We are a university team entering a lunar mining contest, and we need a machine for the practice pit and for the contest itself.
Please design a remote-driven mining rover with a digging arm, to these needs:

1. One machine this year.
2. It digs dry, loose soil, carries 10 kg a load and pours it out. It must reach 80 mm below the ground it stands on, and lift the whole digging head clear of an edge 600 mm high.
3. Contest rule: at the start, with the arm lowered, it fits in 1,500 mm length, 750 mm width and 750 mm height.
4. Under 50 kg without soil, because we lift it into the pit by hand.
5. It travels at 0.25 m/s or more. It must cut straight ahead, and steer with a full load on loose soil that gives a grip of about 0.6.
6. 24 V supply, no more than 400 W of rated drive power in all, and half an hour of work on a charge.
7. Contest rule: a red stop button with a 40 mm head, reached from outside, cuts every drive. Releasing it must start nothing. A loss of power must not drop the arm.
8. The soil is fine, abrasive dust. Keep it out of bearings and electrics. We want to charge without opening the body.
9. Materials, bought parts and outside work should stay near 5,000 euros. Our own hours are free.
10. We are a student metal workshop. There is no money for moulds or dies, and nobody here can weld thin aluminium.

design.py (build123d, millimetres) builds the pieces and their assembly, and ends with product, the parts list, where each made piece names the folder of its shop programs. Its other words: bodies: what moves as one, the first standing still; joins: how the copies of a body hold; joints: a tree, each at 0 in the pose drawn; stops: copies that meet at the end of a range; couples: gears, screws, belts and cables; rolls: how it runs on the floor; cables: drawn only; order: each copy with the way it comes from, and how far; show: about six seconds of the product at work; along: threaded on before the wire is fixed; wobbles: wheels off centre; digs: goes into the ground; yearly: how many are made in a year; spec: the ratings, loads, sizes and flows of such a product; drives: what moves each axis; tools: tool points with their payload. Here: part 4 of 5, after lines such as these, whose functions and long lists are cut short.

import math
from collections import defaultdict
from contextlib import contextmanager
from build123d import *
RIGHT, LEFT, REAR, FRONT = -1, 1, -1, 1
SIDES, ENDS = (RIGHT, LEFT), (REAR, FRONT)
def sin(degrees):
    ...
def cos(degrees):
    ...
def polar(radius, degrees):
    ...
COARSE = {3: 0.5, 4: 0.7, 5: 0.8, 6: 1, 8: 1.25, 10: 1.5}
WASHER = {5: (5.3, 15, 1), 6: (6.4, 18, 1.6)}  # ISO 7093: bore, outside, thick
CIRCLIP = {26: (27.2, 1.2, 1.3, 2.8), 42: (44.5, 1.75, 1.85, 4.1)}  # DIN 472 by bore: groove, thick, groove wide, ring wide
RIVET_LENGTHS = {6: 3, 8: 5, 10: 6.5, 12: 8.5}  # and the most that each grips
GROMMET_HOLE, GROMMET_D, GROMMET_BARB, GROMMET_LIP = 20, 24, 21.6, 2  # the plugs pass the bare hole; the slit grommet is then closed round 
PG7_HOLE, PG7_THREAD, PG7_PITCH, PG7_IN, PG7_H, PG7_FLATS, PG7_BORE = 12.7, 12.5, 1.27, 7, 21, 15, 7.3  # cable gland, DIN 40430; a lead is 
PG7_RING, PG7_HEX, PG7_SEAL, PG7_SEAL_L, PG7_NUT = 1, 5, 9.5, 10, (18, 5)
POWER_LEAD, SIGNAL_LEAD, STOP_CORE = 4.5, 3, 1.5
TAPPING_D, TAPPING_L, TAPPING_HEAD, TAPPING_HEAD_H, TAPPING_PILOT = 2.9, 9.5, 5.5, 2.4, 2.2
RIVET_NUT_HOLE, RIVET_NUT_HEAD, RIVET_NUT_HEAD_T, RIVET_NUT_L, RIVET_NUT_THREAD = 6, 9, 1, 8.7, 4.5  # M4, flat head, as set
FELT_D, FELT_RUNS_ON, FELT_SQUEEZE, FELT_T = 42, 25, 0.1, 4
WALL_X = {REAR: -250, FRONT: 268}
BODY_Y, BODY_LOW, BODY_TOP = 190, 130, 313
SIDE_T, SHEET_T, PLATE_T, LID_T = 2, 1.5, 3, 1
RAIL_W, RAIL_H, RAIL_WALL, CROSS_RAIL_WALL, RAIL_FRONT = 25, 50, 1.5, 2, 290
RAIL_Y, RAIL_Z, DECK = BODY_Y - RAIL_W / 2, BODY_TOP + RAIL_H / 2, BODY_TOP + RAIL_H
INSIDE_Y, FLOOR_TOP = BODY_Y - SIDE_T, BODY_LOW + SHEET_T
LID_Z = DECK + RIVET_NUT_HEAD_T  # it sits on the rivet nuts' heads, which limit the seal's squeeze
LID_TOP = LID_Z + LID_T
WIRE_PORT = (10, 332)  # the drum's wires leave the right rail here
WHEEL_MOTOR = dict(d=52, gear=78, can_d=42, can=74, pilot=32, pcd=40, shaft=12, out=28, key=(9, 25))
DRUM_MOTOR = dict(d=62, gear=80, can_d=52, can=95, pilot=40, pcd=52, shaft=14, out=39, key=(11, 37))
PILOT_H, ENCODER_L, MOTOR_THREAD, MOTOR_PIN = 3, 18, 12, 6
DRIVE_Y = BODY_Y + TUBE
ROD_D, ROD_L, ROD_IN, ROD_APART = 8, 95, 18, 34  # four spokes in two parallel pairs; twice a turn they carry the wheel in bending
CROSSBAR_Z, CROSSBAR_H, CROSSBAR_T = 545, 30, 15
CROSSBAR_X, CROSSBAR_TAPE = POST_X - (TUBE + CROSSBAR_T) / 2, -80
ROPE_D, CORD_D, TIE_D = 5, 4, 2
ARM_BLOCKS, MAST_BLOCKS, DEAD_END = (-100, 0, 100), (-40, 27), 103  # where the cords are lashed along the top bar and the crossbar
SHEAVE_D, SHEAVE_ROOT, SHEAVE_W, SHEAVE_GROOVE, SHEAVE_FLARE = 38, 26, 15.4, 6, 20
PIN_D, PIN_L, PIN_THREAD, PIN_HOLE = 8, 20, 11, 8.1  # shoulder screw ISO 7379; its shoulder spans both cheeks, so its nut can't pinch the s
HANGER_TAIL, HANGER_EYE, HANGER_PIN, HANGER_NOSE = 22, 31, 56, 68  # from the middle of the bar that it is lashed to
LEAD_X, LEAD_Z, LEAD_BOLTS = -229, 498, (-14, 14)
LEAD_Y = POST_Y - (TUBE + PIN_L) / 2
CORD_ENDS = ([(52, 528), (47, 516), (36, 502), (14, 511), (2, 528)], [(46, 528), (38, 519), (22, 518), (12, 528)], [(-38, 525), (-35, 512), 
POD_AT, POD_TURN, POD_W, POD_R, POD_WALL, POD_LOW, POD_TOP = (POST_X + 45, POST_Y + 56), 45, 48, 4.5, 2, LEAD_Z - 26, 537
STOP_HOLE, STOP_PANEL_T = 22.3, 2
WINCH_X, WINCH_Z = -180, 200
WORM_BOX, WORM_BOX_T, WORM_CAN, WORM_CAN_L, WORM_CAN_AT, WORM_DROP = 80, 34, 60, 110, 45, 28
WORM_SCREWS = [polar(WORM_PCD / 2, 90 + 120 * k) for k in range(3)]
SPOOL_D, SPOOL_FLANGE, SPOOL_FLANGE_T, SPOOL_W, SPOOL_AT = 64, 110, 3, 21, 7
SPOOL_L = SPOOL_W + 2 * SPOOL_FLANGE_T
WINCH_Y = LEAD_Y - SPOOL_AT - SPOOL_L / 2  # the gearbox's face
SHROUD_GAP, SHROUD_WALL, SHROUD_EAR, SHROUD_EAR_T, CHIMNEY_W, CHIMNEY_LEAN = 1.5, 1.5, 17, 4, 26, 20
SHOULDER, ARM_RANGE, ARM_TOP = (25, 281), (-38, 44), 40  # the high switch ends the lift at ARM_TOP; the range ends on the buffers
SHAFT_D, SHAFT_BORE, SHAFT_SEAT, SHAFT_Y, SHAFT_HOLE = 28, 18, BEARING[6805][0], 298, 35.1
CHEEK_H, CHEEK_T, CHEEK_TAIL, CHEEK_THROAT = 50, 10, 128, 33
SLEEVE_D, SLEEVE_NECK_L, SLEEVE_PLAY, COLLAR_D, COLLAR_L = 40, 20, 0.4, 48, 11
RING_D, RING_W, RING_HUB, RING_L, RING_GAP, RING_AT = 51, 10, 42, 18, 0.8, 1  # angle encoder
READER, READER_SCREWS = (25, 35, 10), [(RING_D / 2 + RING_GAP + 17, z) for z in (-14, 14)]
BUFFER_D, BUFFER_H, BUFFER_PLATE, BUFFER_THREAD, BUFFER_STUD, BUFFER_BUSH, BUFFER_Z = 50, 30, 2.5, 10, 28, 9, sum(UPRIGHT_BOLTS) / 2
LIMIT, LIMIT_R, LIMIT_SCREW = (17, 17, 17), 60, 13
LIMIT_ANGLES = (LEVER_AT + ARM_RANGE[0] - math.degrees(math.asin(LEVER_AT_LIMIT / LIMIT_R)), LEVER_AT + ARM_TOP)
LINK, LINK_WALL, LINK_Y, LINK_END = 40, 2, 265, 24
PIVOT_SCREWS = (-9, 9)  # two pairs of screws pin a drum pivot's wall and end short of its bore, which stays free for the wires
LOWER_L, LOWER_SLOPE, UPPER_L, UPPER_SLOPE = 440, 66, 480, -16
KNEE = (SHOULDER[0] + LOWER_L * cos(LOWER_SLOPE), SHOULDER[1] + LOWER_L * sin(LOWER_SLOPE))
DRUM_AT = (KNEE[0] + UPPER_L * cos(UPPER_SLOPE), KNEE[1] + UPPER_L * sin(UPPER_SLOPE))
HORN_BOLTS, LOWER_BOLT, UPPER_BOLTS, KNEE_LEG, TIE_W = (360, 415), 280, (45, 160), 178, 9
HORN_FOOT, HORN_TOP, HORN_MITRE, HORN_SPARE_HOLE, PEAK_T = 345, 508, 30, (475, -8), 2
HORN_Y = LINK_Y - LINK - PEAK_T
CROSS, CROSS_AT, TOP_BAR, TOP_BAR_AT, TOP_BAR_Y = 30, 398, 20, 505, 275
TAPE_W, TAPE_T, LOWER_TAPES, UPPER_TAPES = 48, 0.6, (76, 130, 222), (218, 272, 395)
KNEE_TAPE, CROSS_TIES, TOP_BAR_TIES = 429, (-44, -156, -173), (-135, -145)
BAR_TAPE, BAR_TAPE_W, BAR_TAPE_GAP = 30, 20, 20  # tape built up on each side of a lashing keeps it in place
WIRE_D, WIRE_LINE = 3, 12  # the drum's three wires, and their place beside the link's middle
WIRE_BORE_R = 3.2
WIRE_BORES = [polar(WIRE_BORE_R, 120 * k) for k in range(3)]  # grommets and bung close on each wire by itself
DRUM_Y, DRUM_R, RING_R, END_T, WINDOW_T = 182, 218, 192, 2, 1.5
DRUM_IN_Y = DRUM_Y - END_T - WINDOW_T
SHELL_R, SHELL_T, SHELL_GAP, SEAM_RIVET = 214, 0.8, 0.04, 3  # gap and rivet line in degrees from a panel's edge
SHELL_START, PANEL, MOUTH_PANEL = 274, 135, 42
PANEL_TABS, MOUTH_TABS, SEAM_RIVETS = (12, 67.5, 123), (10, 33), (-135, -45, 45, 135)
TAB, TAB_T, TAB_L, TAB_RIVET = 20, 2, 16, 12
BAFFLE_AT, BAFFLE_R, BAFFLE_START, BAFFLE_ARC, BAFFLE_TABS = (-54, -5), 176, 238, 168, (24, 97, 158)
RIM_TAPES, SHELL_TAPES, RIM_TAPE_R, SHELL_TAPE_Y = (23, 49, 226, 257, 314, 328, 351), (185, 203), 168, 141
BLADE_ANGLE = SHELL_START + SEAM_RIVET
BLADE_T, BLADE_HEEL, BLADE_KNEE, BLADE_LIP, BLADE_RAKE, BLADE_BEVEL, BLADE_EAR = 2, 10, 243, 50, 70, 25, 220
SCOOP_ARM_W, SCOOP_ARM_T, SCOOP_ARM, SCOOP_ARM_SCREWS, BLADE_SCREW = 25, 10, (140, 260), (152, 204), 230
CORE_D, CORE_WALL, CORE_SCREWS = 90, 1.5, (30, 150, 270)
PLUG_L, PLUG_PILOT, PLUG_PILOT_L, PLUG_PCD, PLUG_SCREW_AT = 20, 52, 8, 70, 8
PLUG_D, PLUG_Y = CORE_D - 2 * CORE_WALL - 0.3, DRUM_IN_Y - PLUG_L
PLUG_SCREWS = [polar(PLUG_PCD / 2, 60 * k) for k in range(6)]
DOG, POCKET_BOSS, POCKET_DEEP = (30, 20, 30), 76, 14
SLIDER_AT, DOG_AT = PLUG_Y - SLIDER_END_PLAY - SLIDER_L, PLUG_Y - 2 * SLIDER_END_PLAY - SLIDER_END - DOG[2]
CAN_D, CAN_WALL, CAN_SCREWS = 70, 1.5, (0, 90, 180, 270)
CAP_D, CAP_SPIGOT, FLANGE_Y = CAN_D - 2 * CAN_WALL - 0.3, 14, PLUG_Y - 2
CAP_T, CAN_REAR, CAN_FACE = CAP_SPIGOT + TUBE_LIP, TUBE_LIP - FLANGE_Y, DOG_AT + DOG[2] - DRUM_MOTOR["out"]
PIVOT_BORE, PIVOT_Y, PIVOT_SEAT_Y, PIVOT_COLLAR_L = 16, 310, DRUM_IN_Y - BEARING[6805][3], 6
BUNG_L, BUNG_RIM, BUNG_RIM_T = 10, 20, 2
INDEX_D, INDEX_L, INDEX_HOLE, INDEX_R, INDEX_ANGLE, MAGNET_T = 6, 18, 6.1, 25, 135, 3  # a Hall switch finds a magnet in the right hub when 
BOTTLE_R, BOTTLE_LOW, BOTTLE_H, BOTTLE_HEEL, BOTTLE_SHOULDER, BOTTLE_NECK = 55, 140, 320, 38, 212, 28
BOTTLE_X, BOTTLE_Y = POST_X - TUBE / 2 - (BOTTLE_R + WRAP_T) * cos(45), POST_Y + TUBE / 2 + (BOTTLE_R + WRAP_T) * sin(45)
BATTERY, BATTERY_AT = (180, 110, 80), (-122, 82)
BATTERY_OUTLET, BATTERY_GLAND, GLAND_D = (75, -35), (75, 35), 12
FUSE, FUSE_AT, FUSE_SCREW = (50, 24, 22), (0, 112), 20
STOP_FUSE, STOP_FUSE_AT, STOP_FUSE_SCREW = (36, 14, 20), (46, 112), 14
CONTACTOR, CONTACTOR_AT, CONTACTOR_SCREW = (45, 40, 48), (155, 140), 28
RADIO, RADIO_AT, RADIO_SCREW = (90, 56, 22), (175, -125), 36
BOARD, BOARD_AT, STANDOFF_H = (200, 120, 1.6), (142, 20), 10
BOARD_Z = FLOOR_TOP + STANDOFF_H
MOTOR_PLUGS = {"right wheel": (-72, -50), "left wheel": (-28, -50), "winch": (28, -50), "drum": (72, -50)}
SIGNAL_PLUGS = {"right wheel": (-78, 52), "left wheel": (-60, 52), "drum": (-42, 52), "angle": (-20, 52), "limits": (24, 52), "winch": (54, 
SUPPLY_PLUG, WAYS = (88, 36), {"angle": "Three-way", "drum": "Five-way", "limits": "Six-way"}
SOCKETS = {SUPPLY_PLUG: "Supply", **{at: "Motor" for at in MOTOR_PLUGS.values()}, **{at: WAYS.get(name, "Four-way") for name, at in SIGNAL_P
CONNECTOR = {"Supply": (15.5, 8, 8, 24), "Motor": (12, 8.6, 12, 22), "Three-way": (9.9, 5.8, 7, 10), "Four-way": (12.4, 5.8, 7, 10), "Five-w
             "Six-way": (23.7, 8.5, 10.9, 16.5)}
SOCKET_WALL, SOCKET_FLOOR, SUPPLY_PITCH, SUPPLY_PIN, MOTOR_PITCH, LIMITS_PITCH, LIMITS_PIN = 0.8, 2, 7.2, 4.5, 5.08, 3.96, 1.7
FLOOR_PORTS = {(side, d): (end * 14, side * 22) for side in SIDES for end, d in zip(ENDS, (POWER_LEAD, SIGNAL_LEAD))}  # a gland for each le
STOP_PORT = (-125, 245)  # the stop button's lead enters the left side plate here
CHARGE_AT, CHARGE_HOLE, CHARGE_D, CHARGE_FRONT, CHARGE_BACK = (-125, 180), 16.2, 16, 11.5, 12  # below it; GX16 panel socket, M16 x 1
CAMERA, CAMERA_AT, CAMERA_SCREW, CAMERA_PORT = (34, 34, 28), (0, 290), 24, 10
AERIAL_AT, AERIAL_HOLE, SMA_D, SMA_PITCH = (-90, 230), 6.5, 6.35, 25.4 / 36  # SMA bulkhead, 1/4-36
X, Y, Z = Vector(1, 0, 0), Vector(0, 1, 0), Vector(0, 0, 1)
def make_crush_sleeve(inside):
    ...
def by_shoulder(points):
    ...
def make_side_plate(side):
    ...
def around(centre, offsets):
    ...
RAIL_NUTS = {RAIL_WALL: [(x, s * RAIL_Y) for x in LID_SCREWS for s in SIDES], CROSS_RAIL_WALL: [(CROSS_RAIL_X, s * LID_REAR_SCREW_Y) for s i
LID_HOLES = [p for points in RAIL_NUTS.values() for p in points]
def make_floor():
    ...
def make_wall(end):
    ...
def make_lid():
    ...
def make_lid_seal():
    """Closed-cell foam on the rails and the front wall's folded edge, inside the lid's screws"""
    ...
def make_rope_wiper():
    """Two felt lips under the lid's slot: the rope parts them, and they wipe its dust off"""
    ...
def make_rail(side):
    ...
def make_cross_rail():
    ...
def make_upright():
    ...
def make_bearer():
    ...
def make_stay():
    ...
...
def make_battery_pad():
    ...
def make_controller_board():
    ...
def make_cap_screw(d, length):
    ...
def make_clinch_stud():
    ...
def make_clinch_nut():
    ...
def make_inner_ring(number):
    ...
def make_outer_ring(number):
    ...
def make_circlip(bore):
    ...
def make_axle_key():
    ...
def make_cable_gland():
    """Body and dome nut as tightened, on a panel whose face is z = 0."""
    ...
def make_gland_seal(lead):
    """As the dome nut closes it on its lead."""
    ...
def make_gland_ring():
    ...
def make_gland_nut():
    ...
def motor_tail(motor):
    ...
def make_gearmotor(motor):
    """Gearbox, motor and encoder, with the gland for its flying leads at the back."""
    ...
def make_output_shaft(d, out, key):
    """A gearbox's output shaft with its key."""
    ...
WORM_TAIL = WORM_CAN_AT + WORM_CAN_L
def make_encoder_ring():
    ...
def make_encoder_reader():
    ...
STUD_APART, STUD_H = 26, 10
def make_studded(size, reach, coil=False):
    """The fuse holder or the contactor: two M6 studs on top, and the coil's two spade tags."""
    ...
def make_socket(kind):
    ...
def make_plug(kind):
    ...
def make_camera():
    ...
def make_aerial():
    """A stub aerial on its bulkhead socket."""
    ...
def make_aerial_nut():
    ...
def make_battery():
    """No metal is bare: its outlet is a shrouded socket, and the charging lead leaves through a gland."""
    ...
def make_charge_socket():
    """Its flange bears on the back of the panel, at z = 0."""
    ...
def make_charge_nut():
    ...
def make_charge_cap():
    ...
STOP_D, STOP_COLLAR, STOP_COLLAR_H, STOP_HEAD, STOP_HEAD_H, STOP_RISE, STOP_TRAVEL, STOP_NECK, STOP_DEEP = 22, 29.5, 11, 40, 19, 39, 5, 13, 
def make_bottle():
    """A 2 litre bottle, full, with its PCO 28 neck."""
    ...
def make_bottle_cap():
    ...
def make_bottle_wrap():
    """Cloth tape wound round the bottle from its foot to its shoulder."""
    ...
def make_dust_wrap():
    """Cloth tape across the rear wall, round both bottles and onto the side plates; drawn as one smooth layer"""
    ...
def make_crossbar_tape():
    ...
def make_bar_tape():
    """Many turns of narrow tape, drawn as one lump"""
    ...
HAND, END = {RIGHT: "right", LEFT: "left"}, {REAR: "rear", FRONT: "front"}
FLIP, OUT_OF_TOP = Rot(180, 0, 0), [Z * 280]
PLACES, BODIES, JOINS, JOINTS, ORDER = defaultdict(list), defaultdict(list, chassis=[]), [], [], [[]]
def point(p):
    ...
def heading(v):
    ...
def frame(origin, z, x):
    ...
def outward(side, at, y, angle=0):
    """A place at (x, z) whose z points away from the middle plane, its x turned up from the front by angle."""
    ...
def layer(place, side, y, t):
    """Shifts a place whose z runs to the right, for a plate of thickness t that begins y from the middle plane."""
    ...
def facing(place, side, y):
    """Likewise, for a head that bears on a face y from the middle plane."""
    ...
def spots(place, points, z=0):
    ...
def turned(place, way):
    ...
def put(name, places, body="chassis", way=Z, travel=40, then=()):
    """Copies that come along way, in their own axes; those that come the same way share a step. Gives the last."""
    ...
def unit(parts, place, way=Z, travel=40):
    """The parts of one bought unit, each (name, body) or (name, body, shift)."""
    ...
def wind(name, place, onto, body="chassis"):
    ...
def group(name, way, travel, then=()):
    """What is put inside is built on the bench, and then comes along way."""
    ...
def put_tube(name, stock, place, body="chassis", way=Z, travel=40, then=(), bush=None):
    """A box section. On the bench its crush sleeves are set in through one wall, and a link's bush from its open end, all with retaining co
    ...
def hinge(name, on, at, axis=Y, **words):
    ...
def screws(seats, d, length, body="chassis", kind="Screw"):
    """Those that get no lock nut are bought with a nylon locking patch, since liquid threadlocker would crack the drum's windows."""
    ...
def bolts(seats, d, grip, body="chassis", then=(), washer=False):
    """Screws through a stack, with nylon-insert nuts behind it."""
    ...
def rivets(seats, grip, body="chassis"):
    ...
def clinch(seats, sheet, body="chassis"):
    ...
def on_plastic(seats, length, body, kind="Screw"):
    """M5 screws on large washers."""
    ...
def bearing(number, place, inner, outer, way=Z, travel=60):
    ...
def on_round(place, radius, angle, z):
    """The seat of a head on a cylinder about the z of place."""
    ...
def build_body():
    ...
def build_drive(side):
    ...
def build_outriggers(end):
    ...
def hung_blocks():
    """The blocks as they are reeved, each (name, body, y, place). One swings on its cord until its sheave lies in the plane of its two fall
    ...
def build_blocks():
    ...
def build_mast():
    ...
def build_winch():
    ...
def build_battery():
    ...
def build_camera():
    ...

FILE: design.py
def build_lid():
    seal = put("Lid seal", Pos(0, 0, DECK), travel=10)
    JOINS.extend([seal, f"{under}-1", "glue"] for under in ("Rail left", "Rail right", "Cross rail", "Wall front"))
    with group("lid", Z, 60):
        lid = put("Lid", Pos(0, 0, LID_Z))
        JOINS.append([put("Rope wiper", Pos(0, -LEAD_Y, LID_Z - FELT_T), way=-Z, travel=10), lid, "glue"])
    screws(spots(Pos(), LID_HOLES, LID_TOP), 4, 12)


def build_arm_side(side):
    """Two links between the knee's plates, and a horn against the inner one."""
    inner, outer, knee = LINK_Y - LINK / 2, LINK_Y + LINK / 2, LOWER * Pos(LOWER_L, 0)
    put("Sleeve", outward(side, SHOULDER, BODY_Y + CHEEK_T), "shoulder", travel=100)
    with group(f"{HAND[side]} arm", Y * side, 80):
        put("Knee plate", layer(knee, side, outer, PLATE_T), "shoulder")
        links = [put_tube(name, stock, place * Pos(0, 0, -side * LINK_Y), "shoulder", Z * side, bush=bush)
                 for name, stock, place, bush in (("Lower link", LOWER_LINK, LOWER, "Link bush"), ("Upper link", UPPER_LINK, UPPER, "Pivot bush"))]
        put("Peak plate", layer(knee, side, inner - PEAK_T, PEAK_T), "shoulder", Z * side)
        put_tube("Horn", HORN, LOWER * Pos(0, 0, -side * HORN_Y), "shoulder", Z * side)
        for p in KNEE_BOLTS:
            horn = p in map(on_lower, HORN_BOLTS)
            bolts([facing(knee * Pos(*p), side, outer + PLATE_T)], 6, PLATE_T + LINK + PEAK_T + LINK * horn, "shoulder", washer=horn)
    bolts([LOWER * frame((0, -LINK / 2, -side * LINK_Y), -Y, X)], 8, LINK, "shoulder")
    collar = outward(side, SHOULDER, outer)
    put("Collar", collar, "shoulder")
    screws([on_round(collar, SHAFT_SEAT / 2 + 10, 180, COLLAR_L / 2)], 5, 10, "shoulder", "Set screw")
    return links


def build_core():
    """The gearmotor in its can is fast to the arm; the core tube turns round it. Both hubs are pressed onto their pivots first, so that no press load reaches the gearbox."""
    fixed = {s: outward(s, DRUM_AT, 0, UPPER_SLOPE) for s in SIDES}
    turning = {LEFT: outward(LEFT, DRUM_AT, 0, 180), RIGHT: DRUM}

    def build_hub(side, hub_name, pivot_name):
        hub = put(hub_name, turning[side] * Pos(0, 0, PLUG_Y), "drum")
        if side == RIGHT:
            JOINS.append([put("Index magnet", DRUM * Pos(*MAGNET_AT, PLUG_Y), "drum", -Z, 10), hub, "glue"])
        inner, outer = bearing(6805, turning[side] * Pos(0, 0, PIVOT_SEAT_Y), "shoulder", "drum", -Z)
        pivot = put(pivot_name, fixed[side], "shoulder", -Z, 180)
        JOINS.extend([[inner, pivot, "press"], [outer, hub, "press"]])
        JOINS.append([put("Felt ring", turning[side] * Pos(0, 0, PLUG_Y + PLUG_TOP - FELT_T - 1), "drum", travel=140), hub, "glue"])
        return pivot

    motor_pivot = build_hub(RIGHT, "Drum hub", "Motor pivot")
    JOINS.append([put("Index switch", fixed[RIGHT] * Pos(*INDEX_AT, FLANGE_Y - INDEX_L), "shoulder", -Z), motor_pivot, "glue"])
    put("Motor can", fixed[LEFT] * Pos(0, 0, CAN_REAR), "shoulder")
    with group("drum motor", Y, 240):
        face = fixed[LEFT] * Pos(0, 0, CAN_FACE)
        unit([("Drum motor", "shoulder"), ("Drum motor shaft", "drum", fixed[LEFT].inverse() * turning[LEFT])], face)
        put("Motor cap", face, "shoulder", travel=50)
        screws(spots(face, face_screws(DRUM_MOTOR), CAP_T), 5, 25, "shoulder", "Cap screw")
        dog = turning[LEFT] * Pos(0, 0, DOG_AT)  # flush with the shaft's end
        put("Drive dog", dog, "drum")
        screws([on_round(dog, DOG[0] / 2, 0, DOG[2] / 2)], 5, 6, "drum", "Set screw")
    screws([on_round(fixed[LEFT], CAN_D / 2, a, CAN_REAR + z) for z in CAN_SCREW_Z for a in CAN_SCREWS], 5, 10, "shoulder")
    put("Drive slider", turning[LEFT] * Pos(0, 0, SLIDER_AT), "drum")
    put("Core tube", DRUM, "drum", -Z, 2 * DRUM_Y)
    with group("left drum hub", Y, 60):
        build_hub(LEFT, "Drive hub", "Idle pivot")
    screws([on_round(DRUM, CORE_D / 2, a, s * (PLUG_Y + PLUG_SCREW_AT)) for s in SIDES for a in CORE_SCREWS], 5, 12, "drum")


def build_sheet(name, place, plan, tabs):
    """A rolled sheet with its riveted tabs; their nuts let a drum end be unscrewed to reach the motor."""
    heel = tab_heel(plan["radius"])
    put(name, place, "drum")
    for a in tabs:
        inward = -Vector(*polar(1, a), 0)
        for s in SIDES:
            tab = place * frame((*polar(heel, a), s * DRUM_IN_Y), Z * -s, inward.cross(Z * -s))
            clinch([tab * Pos(0, TAB_RIVET, TAB_T)], put("Drum tab", tab, "drum", Y, 10), "drum")
        rivets([on_round(place, plan["radius"], a, s * TAB_Y) for s in SIDES], round(plan["radius"] - heel + TAB_T, 1), "drum")


def build_drum_end(side):
    with group(f"{HAND[side]} drum end", Y * side, 140):
        put("End window", layer(DRUM, side, DRUM_IN_Y, WINDOW_T), "drum")
        put("End frame", layer(DRUM, side, DRUM_Y - END_T, END_T), "drum", Z * -side)
        put("Scoop arm", SCOOP * Pos(0, 0, -side * (DRUM_Y + SCOOP_ARM_T / 2)), "drum", Z * -side)
        on_plastic([facing(SCOOP * Pos(r, 0), side, DRUM_IN_Y) * FLIP for r in SCOOP_ARM_SCREWS], 12, "drum")
    screws([facing(DRUM * Pos(*p), side, DRUM_Y) for p in PLUG_SCREWS], 5, 12, "drum")


def towards(angle):
    return cos(angle), 0, sin(angle)


def build_drum():
    hinge("drum", "shoulder", (DRUM_AT[0], 0, DRUM_AT[1]))
    build_core()
    build_drum_end(RIGHT)
    with group("baffle", Y, 500):
        build_sheet("Baffle", DRUM * Pos(*BAFFLE_AT) * Rot(0, 0, BAFFLE_START), BAFFLE, BAFFLE_TABS)
    build_drum_end(LEFT)
    on_plastic([facing(DRUM * Pos(*p), s, DRUM_Y - END_T) for p in BAFFLE_TAB_SCREWS for s in SIDES], 8, "drum")
    for k, start in enumerate(PANEL_STARTS):
        place = DRUM * Rot(0, 0, start)
        with group(f"shell panel {k + 1}", towards(start + PANEL / 2), 160):
            build_sheet("Shell panel", place, SHELL_PANEL, PANEL_TABS)
            put("Seam strap", place * Rot(0, 0, PANEL), "drum", -X, 10)
            rivets([on_round(place, SHELL_R, PANEL - SEAM_RIVET, z) for z in SEAM_RIVETS], 2 * SHELL_T, "drum")
    with group("mouth panel", towards(MOUTH_START + MOUTH_PANEL / 2), 50):
        build_sheet("Mouth panel", DRUM * Rot(0, 0, MOUTH_START), MOUTH_SHEET, MOUTH_TABS)
    rivets([on_round(DRUM, SHELL_R, a + PANEL + SEAM_RIVET, z) for a in PANEL_STARTS for z in SEAM_RIVETS], 2 * SHELL_T, "drum")
    put("Baffle strap", DRUM, "drum", STRAP_LEGS[0].z_dir, 20)
    rivets([DRUM * leg.location * Pos(z, 0, SHELL_T) for leg in STRAP_LEGS for z in SEAM_RIVETS], 2 * SHELL_T, "drum")
    screws([facing(DRUM * Pos(*p), s, DRUM_Y) for p in SHELL_TAB_SCREWS for s in SIDES], 5, 8, "drum")
    put("Blade", SCOOP * BLADE_SEAT, "drum", turned(BLADE_SEAT.inverse(), X), 60)
    rivets([on_round(SCOOP, SHELL_R + BLADE_T, 0, z) for z in SEAM_RIVETS], SHELL_T + BLADE_T, "drum")
    screws([SCOOP * frame((BLADE_SCREW, -SCOOP_ARM_W / 2 - BLADE_T, s * (DRUM_Y + SCOOP_ARM_T / 2)), -Y, X) for s in SIDES], 4, 12, "drum")
    for a in RIM_TAPES:
        wind("Rim tape", DRUM * Rot(0, 0, a), ["End frame-1"], "drum")
    for a in SHELL_TAPES:
        for end_frame, way in (("End frame-1", Pos()), ("End frame-2", FLIP)):
            wind("Shell tape", DRUM * Rot(0, 0, a) * way, [end_frame], "drum")


def build_arm():
    hinge("shoulder", "chassis", (SHOULDER[0], 0, SHOULDER[1]), -Y, range=list(ARM_RANGE))
    links = {RIGHT: build_arm_side(RIGHT)}
    with group("whole drum", Y, 80):
        build_drum()
    links[LEFT] = build_arm_side(LEFT)
    screws([UPPER * frame((UPPER_L, k * LINK / 2, s * LINK_Y + z), Y * k, X) for s in SIDES for k in (-1, 1) for z in PIVOT_SCREWS], 6, (LINK - PIVOT_BORE) // 2, "shoulder")
    JOINS.append([put("Pivot bung", outward(RIGHT, DRUM_AT, PIVOT_Y, UPPER_SLOPE + 180), "shoulder", travel=15), "Motor pivot-1", "press"])
    for name, stock, along, horn in (("Cross member", CROSS_MEMBER, CROSS_AT, LINK), ("Top bar", TOP_BAR_TUBE, TOP_BAR_AT, LINK_WALL)):
        bar = LOWER * frame((along, -(LINK + stock["h"]) / 2, 0), -Y, -Z)
        put_tube(name, stock, bar, "shoulder", travel=45, then=[turned(LOWER, X) * 200])
        bolts([bar * Pos(s * HORN_Y, 0, -stock["h"] / 2 - horn) * FLIP for s in SIDES], 6, stock["h"] + horn, "shoulder")
    for y in ARM_BLOCKS:
        for s in SIDES:
            wind("Bar tape", BARS["shoulder"][0] * Pos(0, 0, s * (BAR_TAPE_GAP + BAR_TAPE_W) / 2 - y), ["Top bar-1"], "shoulder")
    wind("Knee tape", LOWER * Pos(KNEE_TAPE, 0, LINK_Y), [links[RIGHT][0]], "shoulder")
    for s in SIDES:
        for link, place, tapes in zip(links[s], (LOWER, UPPER), (LOWER_TAPES, UPPER_TAPES)):
            for x in tapes:
                wind("Wire tape" if s == RIGHT else "Link tape", place * Pos(x, 0, -s * LINK_Y), [link], "shoulder")


def build_ballast():
    wraps = []
    for s in SIDES:
        foot = Pos(BOTTLE_X, s * BOTTLE_Y, BOTTLE_LOW)
        with group(f"{HAND[s]} bottle", (-1, s, 0), 60):
            bottle, _ = unit([("Bottle", "chassis"), ("Bottle cap", "chassis", Pos(0, 0, BOTTLE_H))], foot)
            wraps.append(wind("Bottle wrap", foot, [bottle]))
    wind("Dust wrap", Pos(), [*wraps, "Wall rear-1", "Side plate right-1", "Side plate left-1"])
    for k, s in enumerate(SIDES):
        wind("Post tape", Pos(BOTTLE_X, s * BOTTLE_Y, BOTTLE_LOW) * Rot(0, 0, -45 * s), [f"Post-{k + 1}", wraps[k]])


SIDE = outward(RIGHT, (0, 0), 0)  # x to the front, y up, z to the right
LOWER, UPPER, DRUM = outward(RIGHT, SHOULDER, 0, LOWER_SLOPE), outward(RIGHT, KNEE, 0, UPPER_SLOPE), outward(RIGHT, DRUM_AT, 0)
SCOOP, STOP_PLACE = DRUM * Rot(0, 0, BLADE_ANGLE), Pos(*POD_AT, POD_TOP + STOP_PANEL_T) * Rot(0, 0, POD_TURN)
SPOOL_PLACE, LEAD_PLACE = SIDE * Pos(WINCH_X, WINCH_Z, WINCH_Y + SPOOL_AT), SIDE * Pos(LEAD_X, LEAD_Z, LEAD_Y)
SHEAVE_R = (SHEAVE_ROOT + ROPE_D) / 2 + 0.3
BARS = {"chassis": (SIDE * Pos(CROSSBAR_X, CROSSBAR_Z), (CROSSBAR_T, CROSSBAR_H)), "shoulder": (LOWER * Pos(TOP_BAR_AT, -(LINK + TOP_BAR) / 2), (TOP_BAR, TOP_BAR))}
BLOCKS = list(hung_blocks())

build_body()
for hand in SIDES:
    build_drive(hand)
for end_of_body in ENDS:
    build_outriggers(end_of_body)
build_mast()
build_camera()
build_battery()
build_winch()
build_lid()
build_arm()
build_blocks()
build_ballast()


# ---------------------------------------------------------------- rope, cords and wiring

def via(body, place, *stations):
    """Stations of a cable in the axes of place, each a point or a point and its direction."""
    out = []
    for station in stations:
        at, way = station if len(station) == 2 else (station, None)
        at = (place * Pos(at)).position
        out.append([body, point(at)] + ([heading(turned(place, way))] if way else []))
    return out


def inside(*stations):
    return via("chassis", Pos(), *stations)


def cable(d, finish, *runs):
    return {"d": d, "finish": finish, "through": [station for run in runs for station in run]}


def round_sheave(body, centre, start, end):
    """The rope in a sheave's groove, between two angles."""
    hand, angles = math.copysign(1, end - start), [start + (end - start) * k / 4 for k in range(5)]
    return via(body, centre, *[((*polar(SHEAVE_R, a), 0), (*polar(hand, a + 90), 0)) for a in angles])


def slope(start, end):
    return math.degrees(math.atan2(end.Z - start.Z, end.X - start.X))


def tackle(lift):
    """The slope of the falls, from the crossbar to the top bar."""
    return slope(BARS["chassis"][0].position, (LOWER * Rot(0, 0, lift) * LOWER.inverse() * BARS["shoulder"][0]).position)


def lifted(lift):
    """The arm at this angle, with the blocks swung into line."""
    return {"shoulder": lift, **{f"{name}.turn": round(tackle(lift) - tackle(0) - lift * (on == "shoulder"), 1) for name, on, _, _ in BLOCKS}}


COIL_TURNS, LAYER_TURNS, LAYER_RISE = 8, 3.5, 0.9 * ROPE_D  # 3 turns stay on with the arm right down
TOWARDS_DRUM = {"chassis": 1, "shoulder": -1}  # which way a block points from its bar


def coil(turn):
    """The radius of the rope on the spool, and its place between the flanges."""
    layers = turn / LAYER_TURNS
    return (SPOOL_D + ROPE_D) / 2 + 0.2 + LAYER_RISE * int(layers), SPOOL_L / 2 + (SPOOL_W - ROPE_D - 0.4) * (0.5 - abs(layers % 2 - 1))


# Rope taken in for a degree of lift, over what the spool winds in a degree
LEVERAGE = (CROSSBAR_Z - SHOULDER[1]) * cos(tackle(0)) + (SHOULDER[0] - CROSSBAR_X) * sin(tackle(0))
WINCH_RATIO = round(2 * len(ARM_BLOCKS) * LEVERAGE / coil(COIL_TURNS)[0])


def rope():
    """Braided polyester, from the spool over the lead sheave and through the tackle; the knots at its ends are not drawn"""
    angles = [*range(0, 360 * COIL_TURNS, 45), 360 * COIL_TURNS + CHIMNEY_LEAN]
    wound = [(*polar(coil(a / 360)[0], a), coil(a / 360)[1]) for a in angles]
    leaves, meets = (SPOOL_PLACE * Pos(wound[-1])).position, (LEAD_PLACE * Pos(*polar(SHEAVE_R, 180 + CHIMNEY_LEAN))).position
    wiped = leaves + (meets - leaves) * ((LID_Z - leaves.Z) / (meets.Z - leaves.Z))
    runs = [via("winch", SPOOL_PLACE, *wound), inside(((wiped.X, -LEAD_Y, LID_Z), meets - leaves)),
            round_sheave("chassis", LEAD_PLACE, 180 + CHIMNEY_LEAN, slope(LEAD_PLACE.position, BLOCKS[0][3].position) + 88)]
    for name, on, _, place in BLOCKS:
        runs.append(round_sheave(name, place * Pos(HANGER_PIN, 0), 180 + 90 * TOWARDS_DRUM[on], 180 - 90 * TOWARDS_DRUM[on]))
    return cable(ROPE_D, "orange plastic", *runs, inside((CROSSBAR_X + CROSSBAR_T / 2 + CORD_D, DEAD_END, CROSSBAR_Z + CORD_D)))


def round_bar(body, bar, size, y, d, eighths, middle):
    """Stations of a cord that is wound round a box section, by eighths of a turn; it passes y at middle."""
    def station(k):
        off = d / 2 + (0.1 if k % 2 else 1.5)
        return round(cos(45 * k)) * (size[0] / 2 + off), round(sin(45 * k)) * (size[1] / 2 + off), d * (k - middle) / 8 - y

    return via(body, bar, *map(station, eighths))


def lashing(name, on, y, place):
    """Black cord: a turn round the bar, and a second through the block's eye, in which the block swivels."""
    way, eye, half = TOWARDS_DRUM[on], HANGER_EYE - (PIN_HOLE - CORD_D) / 2 + 0.4, PIN_L / 2
    along = (BARS[on][0].inverse() * place * Pos(HANGER_PIN, 0)).position
    k = round(math.degrees(math.atan2(along.Y, along.X)) / 45)
    through = [(HANGER_TAIL, 0, -way * (half + 7)), ((eye, 0, -way * half), Z * way), ((eye, 0, way * half), Z * way), (HANGER_TAIL, 0, way * (half + 7))]
    return cable(CORD_D, "black rubber", round_bar(on, *BARS[on], y, CORD_D, range(k - 12, k - 1), k - 4), via(name, place, *through),
                 round_bar(on, *BARS[on], y, CORD_D, range(k + 2, k + 5), k - 4))


def cords():
    """The blocks' lashings and their loose ends, the one that the rope's end is hitched to, and the white ties round the arm's bars."""
    cross = (LOWER * Pos(CROSS_AT, -(LINK + CROSS) / 2), (CROSS, CROSS))
    return [*[lashing(*block) for block in BLOCKS], cable(CORD_D, "black rubber", round_bar("chassis", *BARS["chassis"], DEAD_END, CORD_D, range(4, 21), 12)),
            *[cable(CORD_D, "black rubber", inside(*[(CROSSBAR_X - CORD_D, y, z) for y, z in end])) for end in CORD_ENDS],
            *[cable(TIE_D, "white plastic", round_bar("shoulder", *bar, y, TIE_D, range(9), 4)) for bar, ties in ((cross, CROSS_TIES), (BARS["shoulder"], TOP_BAR_TIES)) for y in ties]]


def tie(centre, along):
    """A cable tie behind a grommet, which takes a pull off the plugs."""
    return cable(1.5, "black plastic", via("chassis", Location(Plane(centre, z_dir=along)), *[(*polar(WIRE_BORE_R + WIRE_D / 2 + 0.75, 45 * k), 0.2 * k) for k in range(9)]))


def lead(d, finish, start, end, height):
    """A lead that rises from one terminal and comes down on another."""
    start, end = Vector(start), Vector(end)
    middle = (start + end) / 2
    return cable(d, finish, inside((start, Z), ((middle.X, middle.Y, height), (end - start).project_to_plane(Plane.XY)), (end, -Z)))


def plug(at, shift=0):
    return BOARD_AT[0] + at[0] + shift, BOARD_AT[1] + at[1], BOARD_Z + BOARD[2] + CONNECTOR[SOCKETS[at]][3]


def to_plug(at, shift=0):
    """The last stations of a lead, down into its plug on the board."""
    return inside((Vector(plug(at, shift)) + Z * 15, -Z), (plug(at, shift), -Z))


def stud(at, size, x=0, y=0):
    return at[0] + x * STUD_APART / 2, at[1] + y * STUD_APART / 2, FLOOR_TOP + size[2] + STUD_H


def pole(way):
    """The battery's plug: plus to the front, minus to the rear."""
    x, y = around(BATTERY_AT, [BATTERY_OUTLET])[0]
    return x + way * SUPPLY_PITCH / 2, y, FLOOR_TOP + BATTERY[2] + CONNECTOR["Supply"][3]


def wheel_leads(side):
    socket, name = side * (DRIVE_Y + motor_tail(WHEEL_MOTOR) - MOTOR_PIN), f"{HAND[side]} wheel"
    for d, x, plugs, height in ((POWER_LEAD, -1.6, MOTOR_PLUGS, 215 + 6 * side), (SIGNAL_LEAD, 2.3, SIGNAL_PLUGS, 195 + 4 * side)):
        port, end = Vector(FLOOR_PORTS[side, d]), Vector(plug(plugs[name]))
        middle = (port + end) / 2
        yield cable(d, "black rubber", inside(((x, socket, 0), Y * -side), ((2 * x, port.Y, 20), Z), (port + Z * (BODY_LOW - PG7_H - 5), Z), (port + Z * (FLOOR_TOP + 25), Z),
                                              (middle.X, middle.Y, height)), to_plug(plugs[name]))


DRUM_GLAND = MOTOR_PIN - CAN_FACE - motor_tail(DRUM_MOTOR)


def drum_wire(k, finish, at, shift):
    """From the board through the right rail, in a loop past the shoulder, up and down the links, and into the hollow pivot."""
    line, face = WIRE_LINE + WIRE_D * (k - 1), LINK_Y + LINK / 2 + WIRE_D / 2 + 0.3
    dx, dz = WIRE_BORES[k]
    x, z = WIRE_PORT[0] + dx, WIRE_PORT[1] + dz
    start, bundle = plug(at, shift), [-c for c in WIRE_BORES[k]]
    return cable(
        WIRE_D, finish,
        inside((start, Z), ((*start[:2], 200), Z), (70 + 4 * k, -60, 322 + 4 * k), ((x, 45 - BODY_Y, z), -Y), ((x, -BODY_Y - 6, z), -Y), (x - 14, -226, z - 12)),
        via("shoulder", LOWER, (6 + 3 * k, 42 + 3 * k, 268), (22, line + 22, face + 8), ((LOWER_TAPES[0] - TAPE_W / 2 - 2, line, face), X),
            ((LOWER_TAPES[-1] + TAPE_W / 2, line, face), X), ((LOWER_L - KNEE_LEG - 1, line, face + PLATE_T), X), ((LOWER_L - 12, line, face + PLATE_T), X)),
        via("shoulder", UPPER, ((12, line, face + PLATE_T), X), ((KNEE_LEG + 1, line, face + PLATE_T), X), ((UPPER_TAPES[0] - TAPE_W / 2, line, face), X),
            ((UPPER_TAPES[-1] + TAPE_W / 2 + 2, line, face), X), (UPPER_L - 38, line - 5, PIVOT_Y), ((UPPER_L - 18 + 3 * bundle[0], line - 10, PIVOT_Y + 20 + 2 * k), X),
            *[((UPPER_L + bundle[0], bundle[1], y), -Z) for y in (PIVOT_Y + 2 * BUNG_RIM_T, PIVOT_Y - BUNG_L, DRUM_GLAND)]))


def index_lead():
    """From the Hall switch to the drum motor's gland, where it joins the encoder's lead."""
    return cable(2, "black rubber", via("shoulder", UPPER * Pos(UPPER_L, 0), ((*INDEX_AT, FLANGE_Y - INDEX_L), -Z),
                                        ((*polar(GLAND_D / 2, INDEX_ANGLE), DRUM_GLAND - MOTOR_PIN / 2), (*polar(-1, INDEX_ANGLE), 0))))


def angle_lead():
    x, z = by_shoulder([(RING_D / 2 + RING_GAP + READER[0], 0)])[0]
    return cable(SIGNAL_LEAD, "black rubber", inside(((x, INSIDE_Y - 6, z), X), (x + 14, INSIDE_Y - 22, z - 6), (104, 112, 226)), to_plug(SIGNAL_PLUGS["angle"]))


def limit_lead(angle, way, *past):
    """From a limit switch down the side plate, outside the lever's sweep, and along the floor under the buffer to its half of the plug."""
    x, z = by_shoulder([polar(LIMIT_R + LIMIT[0] / 2, angle)])[0]
    return cable(SIGNAL_LEAD, "black rubber", inside(((x, INSIDE_Y - 6, z), towards(angle)), *past, ((40, 164 + 2 * way, 142), X), (92, 146 + 2 * way, 143), (118 + 2 * way, 108, 180)),
                 to_plug(SIGNAL_PLUGS["limits"], way * 1.5 * LIMITS_PITCH))

def stop_lead():
    """Two cores from the button, one to the stop fuse and one to the contactor's coil, and their sheath between the glands of pod and side plate."""
    x, z = STOP_PORT

    def run(aside):
        return via("chassis", Pos(aside, 0), ((*POD_AT, POD_LOW + PG7_IN + 1), -Z), ((*POD_AT, POD_LOW - PG7_H - 5), -Z), (-200, 200, 385), (x - 22, 236, z + 45),
                   ((x, BODY_Y + PG7_H + 2, z), -Y), ((x, INSIDE_Y - 12, z), -Y))

    yield cable(POWER_LEAD, "black rubber", run(0))
    for end, onward in ((FRONT, [(-90, 110, 248), (30, 98, 228), (stud(STOP_FUSE_AT, STOP_FUSE, 1), -Z)]), (REAR, [(-100, 100, 256), (60, 100, 236), (stud(CONTACTOR_AT, CONTACTOR, 0, -1), -Z)])):
        yield cable(STOP_CORE, "red plastic", via("chassis", STOP_PLACE, ((0, -8 * end, -STOP_DEEP), -Z)), run(end * (STOP_CORE + 0.2) / 2), inside(*onward))


def wiring():
    red, black = "red plastic", "black rubber"
    winch = [(WINCH_X + WORM_TAIL + MOTOR_PIN, WORM_CAN / 2 + 1 - WINCH_Y + 4 * s, WINCH_Z - WORM_DROP) for s in SIDES]
    charging = (*around(BATTERY_AT, [BATTERY_GLAND])[0], FLOOR_TOP + BATTERY[2] + MOTOR_PIN)
    radio = [(RADIO_AT[0] + x, RADIO_AT[1], FLOOR_TOP + RADIO[2]) for x in (-30, 0, 30)]
    wall = WALL_X[FRONT]
    return [
        lead(5, red, pole(FRONT), stud(FUSE_AT, FUSE, -1), 262),
        lead(5, red, stud(FUSE_AT, FUSE, 1), stud(CONTACTOR_AT, CONTACTOR, -1), 212),
        lead(5, red, stud(CONTACTOR_AT, CONTACTOR, 1), plug(SUPPLY_PLUG, SUPPLY_PITCH / 2), 225),
        cable(5, black, inside((pole(REAR), Z), ((-20, 45, 262), X), (40, 45, 240), (190, 54, 215), (plug(SUPPLY_PLUG, -SUPPLY_PITCH / 2), -Z))),
        lead(3, red, stud(FUSE_AT, FUSE, 1), stud(STOP_FUSE_AT, STOP_FUSE, -1), 182),
        *stop_lead(),
        cable(2, black, inside((stud(CONTACTOR_AT, CONTACTOR, 0, 1), Z), (100, 126, 242), (-25, 80, 256), (pole(REAR), -Z))),
        cable(4, black, inside((charging, Z), (-64, 122, 242), (-110, 136, 236), (-125, 152, 202), ((CHARGE_AT[0], INSIDE_Y - CHARGE_BACK, CHARGE_AT[1]), Y))),
        *[lead for s in SIDES for lead in wheel_leads(s)],
        cable(5, black, inside((winch[0], X), (30, -40, 215), (120, -28, 232)), to_plug(MOTOR_PLUGS["winch"])),
        cable(3, black, inside((winch[1], X), (25, -25, 205), (140, 50, 208)), to_plug(SIGNAL_PLUGS["winch"])),
        drum_wire(0, "purple plastic", MOTOR_PLUGS["drum"], -MOTOR_PITCH / 2),
        drum_wire(1, "purple plastic", MOTOR_PLUGS["drum"], MOTOR_PITCH / 2),
        drum_wire(2, red, SIGNAL_PLUGS["drum"], 0),
        index_lead(),
        tie((WIRE_PORT[0], RAIL_W + 2 * GROMMET_LIP - BODY_Y, WIRE_PORT[1]), Y),
        angle_lead(),
        limit_lead(LIMIT_ANGLES[0], REAR, (-62, 178, 274), (-46, 177, 212), (2, 175, 152)),
        limit_lead(LIMIT_ANGLES[1], FRONT, (17, 180, 172)),
        lead(4, black, radio[0], plug(SIGNAL_PLUGS["radio"]), 245),
        cable(4, black, inside(((wall, -CAMERA_AT[0], CAMERA_AT[1]), -X), ((wall - 12, -CAMERA_AT[0], CAMERA_AT[1]), -X), (205, -90, 235), (radio[1], -Z))),
        cable(3, black, inside(((wall - 8, -AERIAL_AT[0], AERIAL_AT[1]), -X), (243, 40, 232), (228, -90, 205), (radio[2], -Z))),
    ]


# ---------------------------------------------------------------- parts list

SHEET, SECTION, BAR, STEEL = "aluminium 5052-H32", "aluminium 6063-T6", "aluminium 6061-T6", "steel C45"
BRIGHT, BLACK = "aluminium", "black paint"
MADE = {
    (SHEET, BRIGHT): ["Floor", "Wall rear", "Wall front", "Side plate left", "Side plate right", "Lid", "Stay", "Apex bracket", "Lead plate", "Winch bracket",
                      "Battery strap", "Stop lever", "Peak plate", "End frame", "Shell panel", "Mouth panel", "Seam strap", "Baffle strap"],
    (SHEET, BLACK): ["Knee plate", "Baffle"],
    (SHEET, "yellow paint"): ["Stop panel"],
    (SECTION, BRIGHT): ["Bearer", "Upright", "Cleat", "Strut", "Brace", "Taper seat", "Post", "Crossbar", "Sheave hanger", "Horn", "Cross member", "Top bar",
                        "Drum tab", "Scoop arm", "Core tube", "Motor can", *sorted(name for name in PLACES if name.startswith("Crush sleeve"))],
    (SECTION, BLACK): ["Rail left", "Rail right", "Cross rail", "Lower link", "Upper link"],
    (BAR, BRIGHT): ["Bearing housing", "Axle spacer", "Wheel hub", "Axle block", "Nave spacer", "Spool", "Drum hub", "Drive hub", "Idle pivot", "Motor pivot",
                    "Motor cap", "Link bush", "Pivot bush", "Pilot ring", "Stop bracket"],
    (BAR, "black anodised"): ["Motor plate", "Shoulder cheek", "Sleeve", "Collar"],
    ("aluminium 7075-T6", BRIGHT): ["Stub axle", "Shoulder shaft"],
    (STEEL, "blackened steel"): ["Axle", "End washer", "Drive dog"],
    ("stainless steel 304", "stainless steel"): ["Blade"],
    ("PA12", "black plastic"): ["Drive wheel", "Drive slider", "Spool shroud"],
    ("PA12", "white plastic"): ["Stop pod"],
    ("PVC", "white plastic"): ["Rim"],
    ("acetal (POM)", "black plastic"): ["Nave", "Rope keeper"],
    ("acetal (POM)", "#e6dfc0 plastic"): ["Sheave", "Apex block"],
    ("PC", "clear"): ["End window"],
    ("felt", "grey felt"): ["Felt ring", "Rope wiper"],
    ("foam", "black foam"): ["Battery pad", "Lid seal"],
    ("FR4", "green plastic"): ["Controller board"],
}


def thread(d, start, end, male=False, pitch=None):
    return {"male": male, "d": d, "pitch": pitch or COARSE[d], "from": list(start), "to": list(end)}


def threads(holes):
    return [thread(h["tap"], h["at"], h["at"] + h["along"] * h["tap_depth"]) for h in holes if "tap" in h]


def sold(name, material, finish, grams, **words):
    return {"bought": name, "material": material, "finish": finish, "grams": grams, **words}


def motor_unit(piece, name, grams, screw, at):
    """A gearmotor as sold: its case with the threads in its face, and its output shaft."""
    return {piece: sold(name, "mild steel", "dark grey paint", grams, threads=[thread(screw, (*p, 0), (*p, -MOTOR_THREAD)) for p in at]),
            piece + " shaft": sold(name, STEEL, "bright steel", 60)}


def standard(name):
    """Screws, nuts, rivets and bearings are known by their names; the bearings are the sealed kind, 2RS."""
    kind, _, size = name.rpartition(" ")
    if kind == "Rivet grip":
        length = next(n for n, most in RIVET_LENGTHS.items() if float(size) <= most)
        return sold(f"blind rivet ISO 15977 4 x {length}, aluminium, dome head", "aluminium AlMg3.5", BRIGHT, 0.7, set=True)
    if name.startswith("Bearing "):
        return {"bought": f"BEARING {name.split()[1]}"}
    return {"bought": {"Screw": "ISO7380", "Cap screw": "ISO4762", "Set screw": "ISO4026", "Lock nut": "ISO10511", "Nut": "ISO4032",
                       "Clinch nut": "CLINCH", "Clinch stud": "STUD"}[kind] + " " + size}


STOP_BUTTON, DUCT_TAPE = "emergency stop button 22 mm, 40 mm mushroom head, twist release, 1 NC contact", "cloth duct tape 48 mm, silver"
BUFFER, CHARGE_SOCKET = "rubber buffer mount 50 x 30 M10, stud 28 mm and tapped hole, 380 N/mm", "panel socket GX16, 2 poles, 7 A"
WATER, CABLE_GLAND = "PET bottle 2 l with screw cap, full of water", "nylon screw gland PG7 for leads of 3 to 6.5 mm, IP68, as closed on its lead"
BOUGHT = {
    **motor_unit("Wheel motor", "planetary gear motor 52 mm, 24 V 100 W, 150:1, 24 rpm, 20 N m, sealed, with encoder and flying leads", 1390, 5, face_screws(WHEEL_MOTOR)),
    **motor_unit("Drum motor", "planetary gear motor 62 mm, 24 V 100 W, 308:1, 10 rpm, 30 N m, with encoder and flying leads", 1840, 5, face_screws(DRUM_MOTOR)),
    **motor_unit("Winch motor", "self-locking worm gear motor 24 V 100 W, 45 rpm, 7 N m, with encoder and flying leads", 1240, 6, WORM_SCREWS),
    "Encoder ring": sold("magnetic ring encoder 51 mm, 28 mm bore, absolute, 5 V", BAR, "dark grey paint", 55, threads=[thread(4, (RING_HUB / 2, 0, RING_L - 4), (SHAFT_D / 2, 0, RING_L - 4))]),
    "Encoder reader": sold("read head for a magnetic ring encoder, 5 V, analogue output", "PA6", "black plastic", 15),
    "Limit switch": sold("inductive limit switch 17 mm, 4 mm range on all metals (factor 1), 24 V NPN, normally closed", "PA6", "yellow plastic", 25),
    "Battery": sold("lithium iron phosphate battery 24 V 10 Ah, 40 A, with protection board, thermistor, on-off switch and fused charging lead", "ABS", "blue plastic", 2500),
    "Charge socket": sold(CHARGE_SOCKET, "zinc", "chrome", 9, threads=[thread(CHARGE_D, (0, 0, 0.5), (0, 0, CHARGE_FRONT), True, 1)]),
    "Charge socket nut": sold(CHARGE_SOCKET, "brass", "chrome", 1.3, threads=[thread(CHARGE_D, (0, 0, 0), (0, 0, 2), pitch=1)]),
    "Charge socket cap": sold("rubber dust cap, push-on, 16 mm", "rubber", "black rubber", 1.6),
    "Index switch": sold("Hall switch in a 6 mm barrel, 5 V, open collector", "PA6", "black plastic", 3),
    "Index magnet": {"bought": f"MAGNET {INDEX_D}x{MAGNET_T}"},
    "Stop buffer": sold(BUFFER, "rubber", "black rubber", 55),
    "Stop buffer stud": sold(BUFFER, "mild steel", "zinc steel", 54.5, threads=[thread(BUFFER_THREAD, (0, 0, 0), (0, 0, -BUFFER_STUD), True)]),
    "Stop buffer cap": sold(BUFFER, "mild steel", "zinc steel", 42.4, threads=[thread(BUFFER_THREAD, (0, 0, BUFFER_H), (0, 0, BUFFER_H - BUFFER_BUSH))]),
    "Fuse holder": sold("MIDI fuse holder with 40 A fuse, M6 studs with rubber boots", "PA6", "black plastic", 45),
    "Stop fuse": sold("mini blade fuse holder with 2 A fuse, 6.3 mm tabs", "PA6", "black plastic", 15),
    "Contactor": sold("sealed DC contactor 50 A, 24 V 2 W coil with suppressor, M6 studs with rubber boots", "PA6", "black plastic", 130),
    "Radio": sold("Wi-Fi bridge 2.4 GHz, 5 V 3 W, with serial and camera ports", "ABS", "grey plastic", 90),
    "Camera": sold("sealed USB camera 34 mm, 5 V 1 W", "ABS", "black plastic", 45),
    "Aerial": sold("stub aerial 2.4 GHz on an SMA bulkhead socket", "ABS", "black plastic", 10, threads=[thread(SMA_D, (0, 0, -0.5), (0, 0, -8), True, SMA_PITCH)]),
    "Aerial nut": sold("SMA bulkhead nut", "brass", "brass", 0.6, threads=[thread(SMA_D, (0, 0, 0), (0, 0, 3), pitch=SMA_PITCH)]),
    "Stop button body": sold(STOP_BUTTON, "pa6", "black plastic", 14, threads=[thread(STOP_D, (0, 0, -STOP_NECK), (0, 0, -0.5), True, 1.5)]),
    "Stop button head": sold(STOP_BUTTON, "pa6", "red plastic", 14),
    "Stop button nut": sold(STOP_BUTTON, "pa6", "grey plastic", 4, threads=[thread(STOP_D, (0, 0, -STOP_PANEL_T - 6), (0, 0, -STOP_PANEL_T), pitch=1.5)]),
    "Stop button contacts": sold(STOP_BUTTON, "pa6", "grey plastic", 17),
    **{f"{kind} {half}": sold(f"keyed connector pair, {series}", "PA6", colour + " plastic", grams)
       for kind, series, colour, grams in (("Supply", "XT60, 60 A", "yellow", 3.5), ("Motor", "Phoenix MSTB 5.08, 2 poles, 12 A", "green", 2.5),
                                           ("Three-way", "JST XH, 3 poles", "white", 0.3), ("Four-way", "JST XH, 4 poles", "white", 0.4),
                                           ("Five-way", "JST XH, 5 poles", "white", 0.5), ("Six-way", "JST VH, 6 poles", "white", 1.8)) for half in ("socket", "plug")},
    "Bottle": sold(WATER, "PET", "clear", 2045),
    "Bottle cap": sold(WATER, "PP", "red plastic", 3),
    **{name: sold(DUCT_TAPE, "fabric", "#aab4be plastic", grams) for name, grams in (
        ("Bottle wrap", 60), ("Dust wrap", 130), ("Link tape", 4), ("Wire tape", 4), ("Knee tape", 2), ("Strut tape", 2), ("Crossbar tape", 2), ("Bar tape", 6), ("Rim tape", 1.3),
        ("Shell tape", 2), ("Post tape", 3))},
    "Grommet 1.5": sold(f"slit push-in rubber grommet for three {WIRE_D} mm wires, for a {GROMMET_HOLE} mm hole in a {RAIL_WALL} mm panel", "rubber", "black rubber", 2.4, flexible=True),
    "Cable gland": sold(CABLE_GLAND, "PA6", "grey plastic", 3.6, threads=[thread(PG7_THREAD, (0, 0, PG7_RING), (0, 0, -PG7_IN), True, PG7_PITCH)]),
    "Gland nut": sold(CABLE_GLAND, "PA6", "grey plastic", 0.9, threads=[thread(PG7_THREAD, (0, 0, 0), (0, 0, PG7_NUT[1]), pitch=PG7_PITCH)]),
    "Gland ring": sold(CABLE_GLAND, "rubber", "black rubber", 0.1),
    **{f"Gland seal {d:g}": sold(CABLE_GLAND, "rubber", "black rubber", 0.6) for d in (POWER_LEAD, SIGNAL_LEAD)},
    "Rail plug": sold(f"tube end plug or cap, plug for tube {RAIL_H} x {RAIL_W} x 1-2.5", "polyethylene", "black plastic", 8.3),
    "Tapping screw": {"bought": f"TAPPING {TAPPING_D}x{TAPPING_L}"},
    **{f"Circlip {d}": sold(f"bore circlip DIN 472 {d} x {t:g}, groove {groove:g} x {wide:g}", "spring steel", "blackened spring steel", grams, flexible=True)
       for (d, (groove, t, wide, _)), grams in zip(CIRCLIP.items(), (1.6, 5.4))},
    **{f"Washer M{d}": sold(f"large or penny washer ISO7093 M{d}, {outside} x {thick}, zinc steel", "mild steel", "zinc steel", grams)
       for (d, (_, outside, thick)), grams in zip(WASHER.items(), (1.2, 2.8))},
    "Axle key": sold("parallel key DIN6885 A 6 x 6 x 28, steel C45", STEEL, "bright steel", 7.55),
    "Sheave pin": sold("shoulder screw 8 x 20, M6, ISO 7379, 12.9", "alloy steel 12.9", "blackened steel", 15, threads=[thread(6, (0, 0, -1.5), (0, 0, -PIN_THREAD), True)]),
    "Standoff": sold("hexagon standoff M3 x 10, female-female, 5.5 across flats, brass", "brass", "brass", 1.76,
                     threads=[thread(3, (0, 0, z), (0, 0, STANDOFF_H / 2)) for z in (0, STANDOFF_H)]),
    "Spoke rod": sold(f"threaded rod DIN 976 M{ROD_D} x {ROD_L}, class 8.8", "bolt steel 23MnB4, class 8.8", "blackened steel", 30, threads=[thread(ROD_D, (0, 0, 0), (0, 0, -ROD_L), True)]),
    **{f"Rivet nut M4 grip {wall:g}": sold("blind rivet nut M4, flat head, sheet 0.5-3, steel", "mild steel", "zinc steel", 1.4, set=True,
                                           threads=[thread(4, (0, 0, RIVET_NUT_THREAD - RIVET_NUT_L), (0, 0, -RIVET_NUT_L))]) for wall in RAIL_NUTS},
    "Pivot bung": sold(f"slit rubber cable bung for a {PIVOT_BORE} mm tube and three {WIRE_D} mm wires", "rubber", "black rubber", 2.5),
}
PIECES = {name: {"folder": name.lower().replace(" ", "_"), "material": material, "finish": finish} for (material, finish), names in MADE.items() for name in names}
PIECES |= BOUGHT
PIECES |= {name: standard(name) for name in PLACES if name not in PIECES}


def copies(name, piece):
    return [place * piece for place in PLACES[name]]


if __name__ == "__main__":
    assembly = Compound(children=[
        *copies("Floor", make_floor()),  # Floor
        *copies("Bearer", make_bearer()),  # Bearer
        *copies("Crush sleeve 21", make_crush_sleeve(21)),  # Crush sleeve 21
        *copies("Controller board", make_controller_board()),  # Controller board
        *copies("Wall rear", make_wall(REAR)),  # Wall rear
        *copies("Wall front", make_wall(FRONT)),  # Wall front
        *copies("Side plate left", make_side_plate(LEFT)),  # Side plate left
        *copies("Rail left", make_rail(LEFT)),  # Rail left
        *copies("Shoulder cheek", make_shoulder_cheek()),  # Shoulder cheek
        *copies("Pilot ring", make_pilot_ring()),  # Pilot ring
        *copies("Shoulder shaft", make_shoulder_shaft()),  # Shoulder shaft
        *copies("Stop lever", make_stop_lever()),  # Stop lever
        *copies("Side plate right", make_side_plate(RIGHT)),  # Side plate right
        *copies("Rail right", make_rail(RIGHT)),  # Rail right
        *copies("Cross rail", make_cross_rail()),  # Cross rail
        *copies("Upright", make_upright()),  # Upright
        *copies("Stop bracket", make_stop_bracket()),  # Stop bracket
        *copies("Stay", make_stay()),  # Stay
        *copies("Motor plate", make_motor_plate()),  # Motor plate
        *copies("Axle", make_axle()),  # Axle
        *copies("Bearing housing", make_housing()),  # Bearing housing
        *copies("Axle spacer", make_axle_spacer()),  # Axle spacer
        *copies("Felt ring", make_felt_ring()),  # Felt ring
        *copies("Wheel hub", make_wheel_hub()),  # Wheel hub
        *copies("End washer", make_end_washer()),  # End washer
        *copies("Drive wheel", make_drive_wheel()),  # Drive wheel
        *copies("Crush sleeve 11", make_crush_sleeve(11)),  # Crush sleeve 11
        *copies("Cleat", make_cleat()),  # Cleat
        *copies("Apex bracket", make_apex_bracket()),  # Apex bracket
        *copies("Apex block", make_apex_block()),  # Apex block
        *copies("Crush sleeve 26", make_crush_sleeve(26)),  # Crush sleeve 26
        *copies("Strut", make_strut()),  # Strut
        *copies("Axle block", make_axle_block()),  # Axle block
        *copies("Stub axle", make_stub_axle()),  # Stub axle
        *copies("Brace", make_brace()),  # Brace
        *copies("Crush sleeve 17", make_crush_sleeve(17)),  # Crush sleeve 17
        *copies("Nave", make_nave()),  # Nave
        *copies("Nave spacer", make_nave_spacer()),  # Nave spacer
        *copies("Rim", make_rim()),  # Rim
        *copies("Taper seat", make_taper_seat()),  # Taper seat
        *copies("Post", make_post()),  # Post
        *copies("Crossbar", make_crossbar()),  # Crossbar
        *copies("Sheave hanger", make_sheave_hanger()),  # Sheave hanger
        *copies("Sheave", make_sheave()),  # Sheave
        *copies("Lead plate", make_lead_plate()),  # Lead plate
        *copies("Rope keeper", make_rope_keeper()),  # Rope keeper
        *copies("Stop pod", make_stop_pod()),  # Stop pod
        *copies("Stop panel", make_stop_panel()),  # Stop panel
        *copies("Battery strap", make_battery_strap()),  # Battery strap
        *copies("Battery pad", make_battery_pad()),  # Battery pad
        *copies("Winch bracket", make_winch_bracket()),  # Winch bracket
        *copies("Spool", make_spool()),  # Spool
        *copies("Spool shroud", make_spool_shroud()),  # Spool shroud
        *copies("Lid seal", make_lid_seal()),  # Lid seal
        *copies("Lid", make_lid()),  # Lid
        *copies("Rope wiper", make_rope_wiper()),  # Rope wiper
        *copies("Sleeve", make_sleeve()),  # Sleeve
        *copies("Knee plate", make_knee_plate()),  # Knee plate
        *copies("Lower link", make_lower_link()),  # Lower link
        *copies("Crush sleeve 36", make_crush_sleeve(36)),  # Crush sleeve 36
        *copies("Link bush", make_link_bush()),  # Link bush
        *copies("Upper link", make_upper_link()),  # Upper link
        *copies("Pivot bush", make_pivot_bush()),  # Pivot bush
        *copies("Peak plate", make_peak_plate()),  # Peak plate
        *copies("Horn", make_horn()),  # Horn
        *copies("Collar", make_collar()),  # Collar
        *copies("Core tube", make_core_tube()),  # Core tube
        *copies("Motor cap", make_motor_cap()),  # Motor cap
        *copies("Motor can", make_motor_can()),  # Motor can
        *copies("Motor pivot", make_motor_pivot()),  # Motor pivot
        *copies("Drive dog", make_drive_dog()),  # Drive dog
        *copies("Drive slider", make_drive_slider()),  # Drive slider
        *copies("Drive hub", make_drive_hub()),  # Drive hub
        *copies("Drum hub", make_drum_hub()),  # Drum hub
        *copies("Idle pivot", make_idle_pivot()),  # Idle pivot
        *copies("End window", make_end_window()),  # End window
        *copies("End frame", make_end_frame()),  # End frame
        *copies("Scoop arm", make_scoop_arm()),  # Scoop arm
        *copies("Baffle", make_baffle()),  # Baffle
        *copies("Drum tab", make_drum_tab()),  # Drum tab
        *copies("Shell panel", make_shell_panel()),  # Shell panel
        *copies("Seam strap", make_seam_strap()),  # Seam strap
        *copies("Mouth panel", make_mouth_panel()),  # Mouth panel
        *copies("Baffle strap", make_baffle_strap()),  # Baffle strap
        *copies("Blade", make_blade()),  # Blade
        *copies("Cross member", make_cross_member()),  # Cross member
        *copies("Top bar", make_top_bar()),  # Top bar
        *copies("Crush sleeve 16", make_crush_sleeve(16)),  # Crush sleeve 16
        *copies("Aerial", make_aerial()),  # Aerial
        *copies("Aerial nut", make_aerial_nut()),  # Aerial nut
        *copies("Axle key", make_axle_key()),  # Axle key
        *copies("Bar tape", make_bar_tape()),  # Bar tape
        *copies("Battery", make_battery()),  # Battery
        *copies("Bearing 6000 inner ring", make_inner_ring(6000)),  # Bearing 6000 inner ring
        *copies("Bearing 6000 outer ring", make_outer_ring(6000)),  # Bearing 6000 outer ring
        *copies("Bearing 6004 inner ring", make_inner_ring(6004)),  # Bearing 6004 inner ring
        *copies("Bearing 6004 outer ring", make_outer_ring(6004)),  # Bearing 6004 outer ring
        *copies("Bearing 6805 inner ring", make_inner_ring(6805)),  # Bearing 6805 inner ring
        *copies("Bearing 6805 outer ring", make_outer_ring(6805)),  # Bearing 6805 outer ring
        *copies("Bottle", make_bottle()),  # Bottle
        *copies("Bottle cap", make_bottle_cap()),  # Bottle cap
        *copies("Bottle wrap", make_bottle_wrap()),  # Bottle wrap
        *copies("Cable gland", make_cable_gland()),  # Cable gland
        *copies("Camera", make_camera()),  # Camera
        *copies("Cap screw M5x16", make_cap_screw(5, 16)),  # Cap screw M5x16
        *copies("Cap screw M5x25", make_cap_screw(5, 25)),  # Cap screw M5x25
        *copies("Cap screw M6x80", make_cap_screw(6, 80)),  # Cap screw M6x80
        *copies("Cap screw M6x95", make_cap_screw(6, 95)),  # Cap screw M6x95
        *copies("Charge socket", make_charge_socket()),  # Charge socket
        *copies("Charge socket cap", make_charge_cap()),  # Charge socket cap
        *copies("Charge socket nut", make_charge_nut()),  # Charge socket nut
        *copies("Circlip 26", make_circlip(26)),  # Circlip 26
        *copies("Circlip 42", make_circlip(42)),  # Circlip 42
        *copies("Clinch nut M5", make_clinch_nut()),  # Clinch nut M5
        *copies("Clinch stud M3x10", make_clinch_stud()),  # Clinch stud M3x10
        *copies("Contactor", make_studded(CONTACTOR, CONTACTOR_SCREW, coil=True)),  # Contactor
        *copies("Crossbar tape", make_crossbar_tape()),  # Crossbar tape
        *copies("Drum motor", make_gearmotor(DRUM_MOTOR)),  # Drum motor
        *copies("Drum motor shaft", make_output_shaft(DRUM_MOTOR["shaft"], DRUM_MOTOR["out"], DRUM_MOTOR["key"])),  # Drum motor shaft
        *copies("Dust wrap", make_dust_wrap()),  # Dust wrap
        *copies("Encoder reader", make_encoder_reader()),  # Encoder reader
        *copies("Encoder ring", make_encoder_ring()),  # Encoder ring
        *copies("Five-way plug", make_plug("Five-way")),  # Five-way plug
        *copies("Five-way socket", make_socket("Five-way")),  # Five-way socket
        *copies("Four-way plug", make_plug("Four-way")),  # Four-way plug
        *copies("Four-way socket", make_socket("Four-way")),  # Four-way socket
        *copies("Fuse holder", make_studded(FUSE, FUSE_SCREW)),  # Fuse holder
        *copies("Gland nut", make_gland_nut()),  # Gland nut
        *copies("Gland ring", make_gland_ring()),  # Gland ring
        *copies("Gland seal 3", make_gland_seal(SIGNAL_LEAD)),  # Gland seal 3
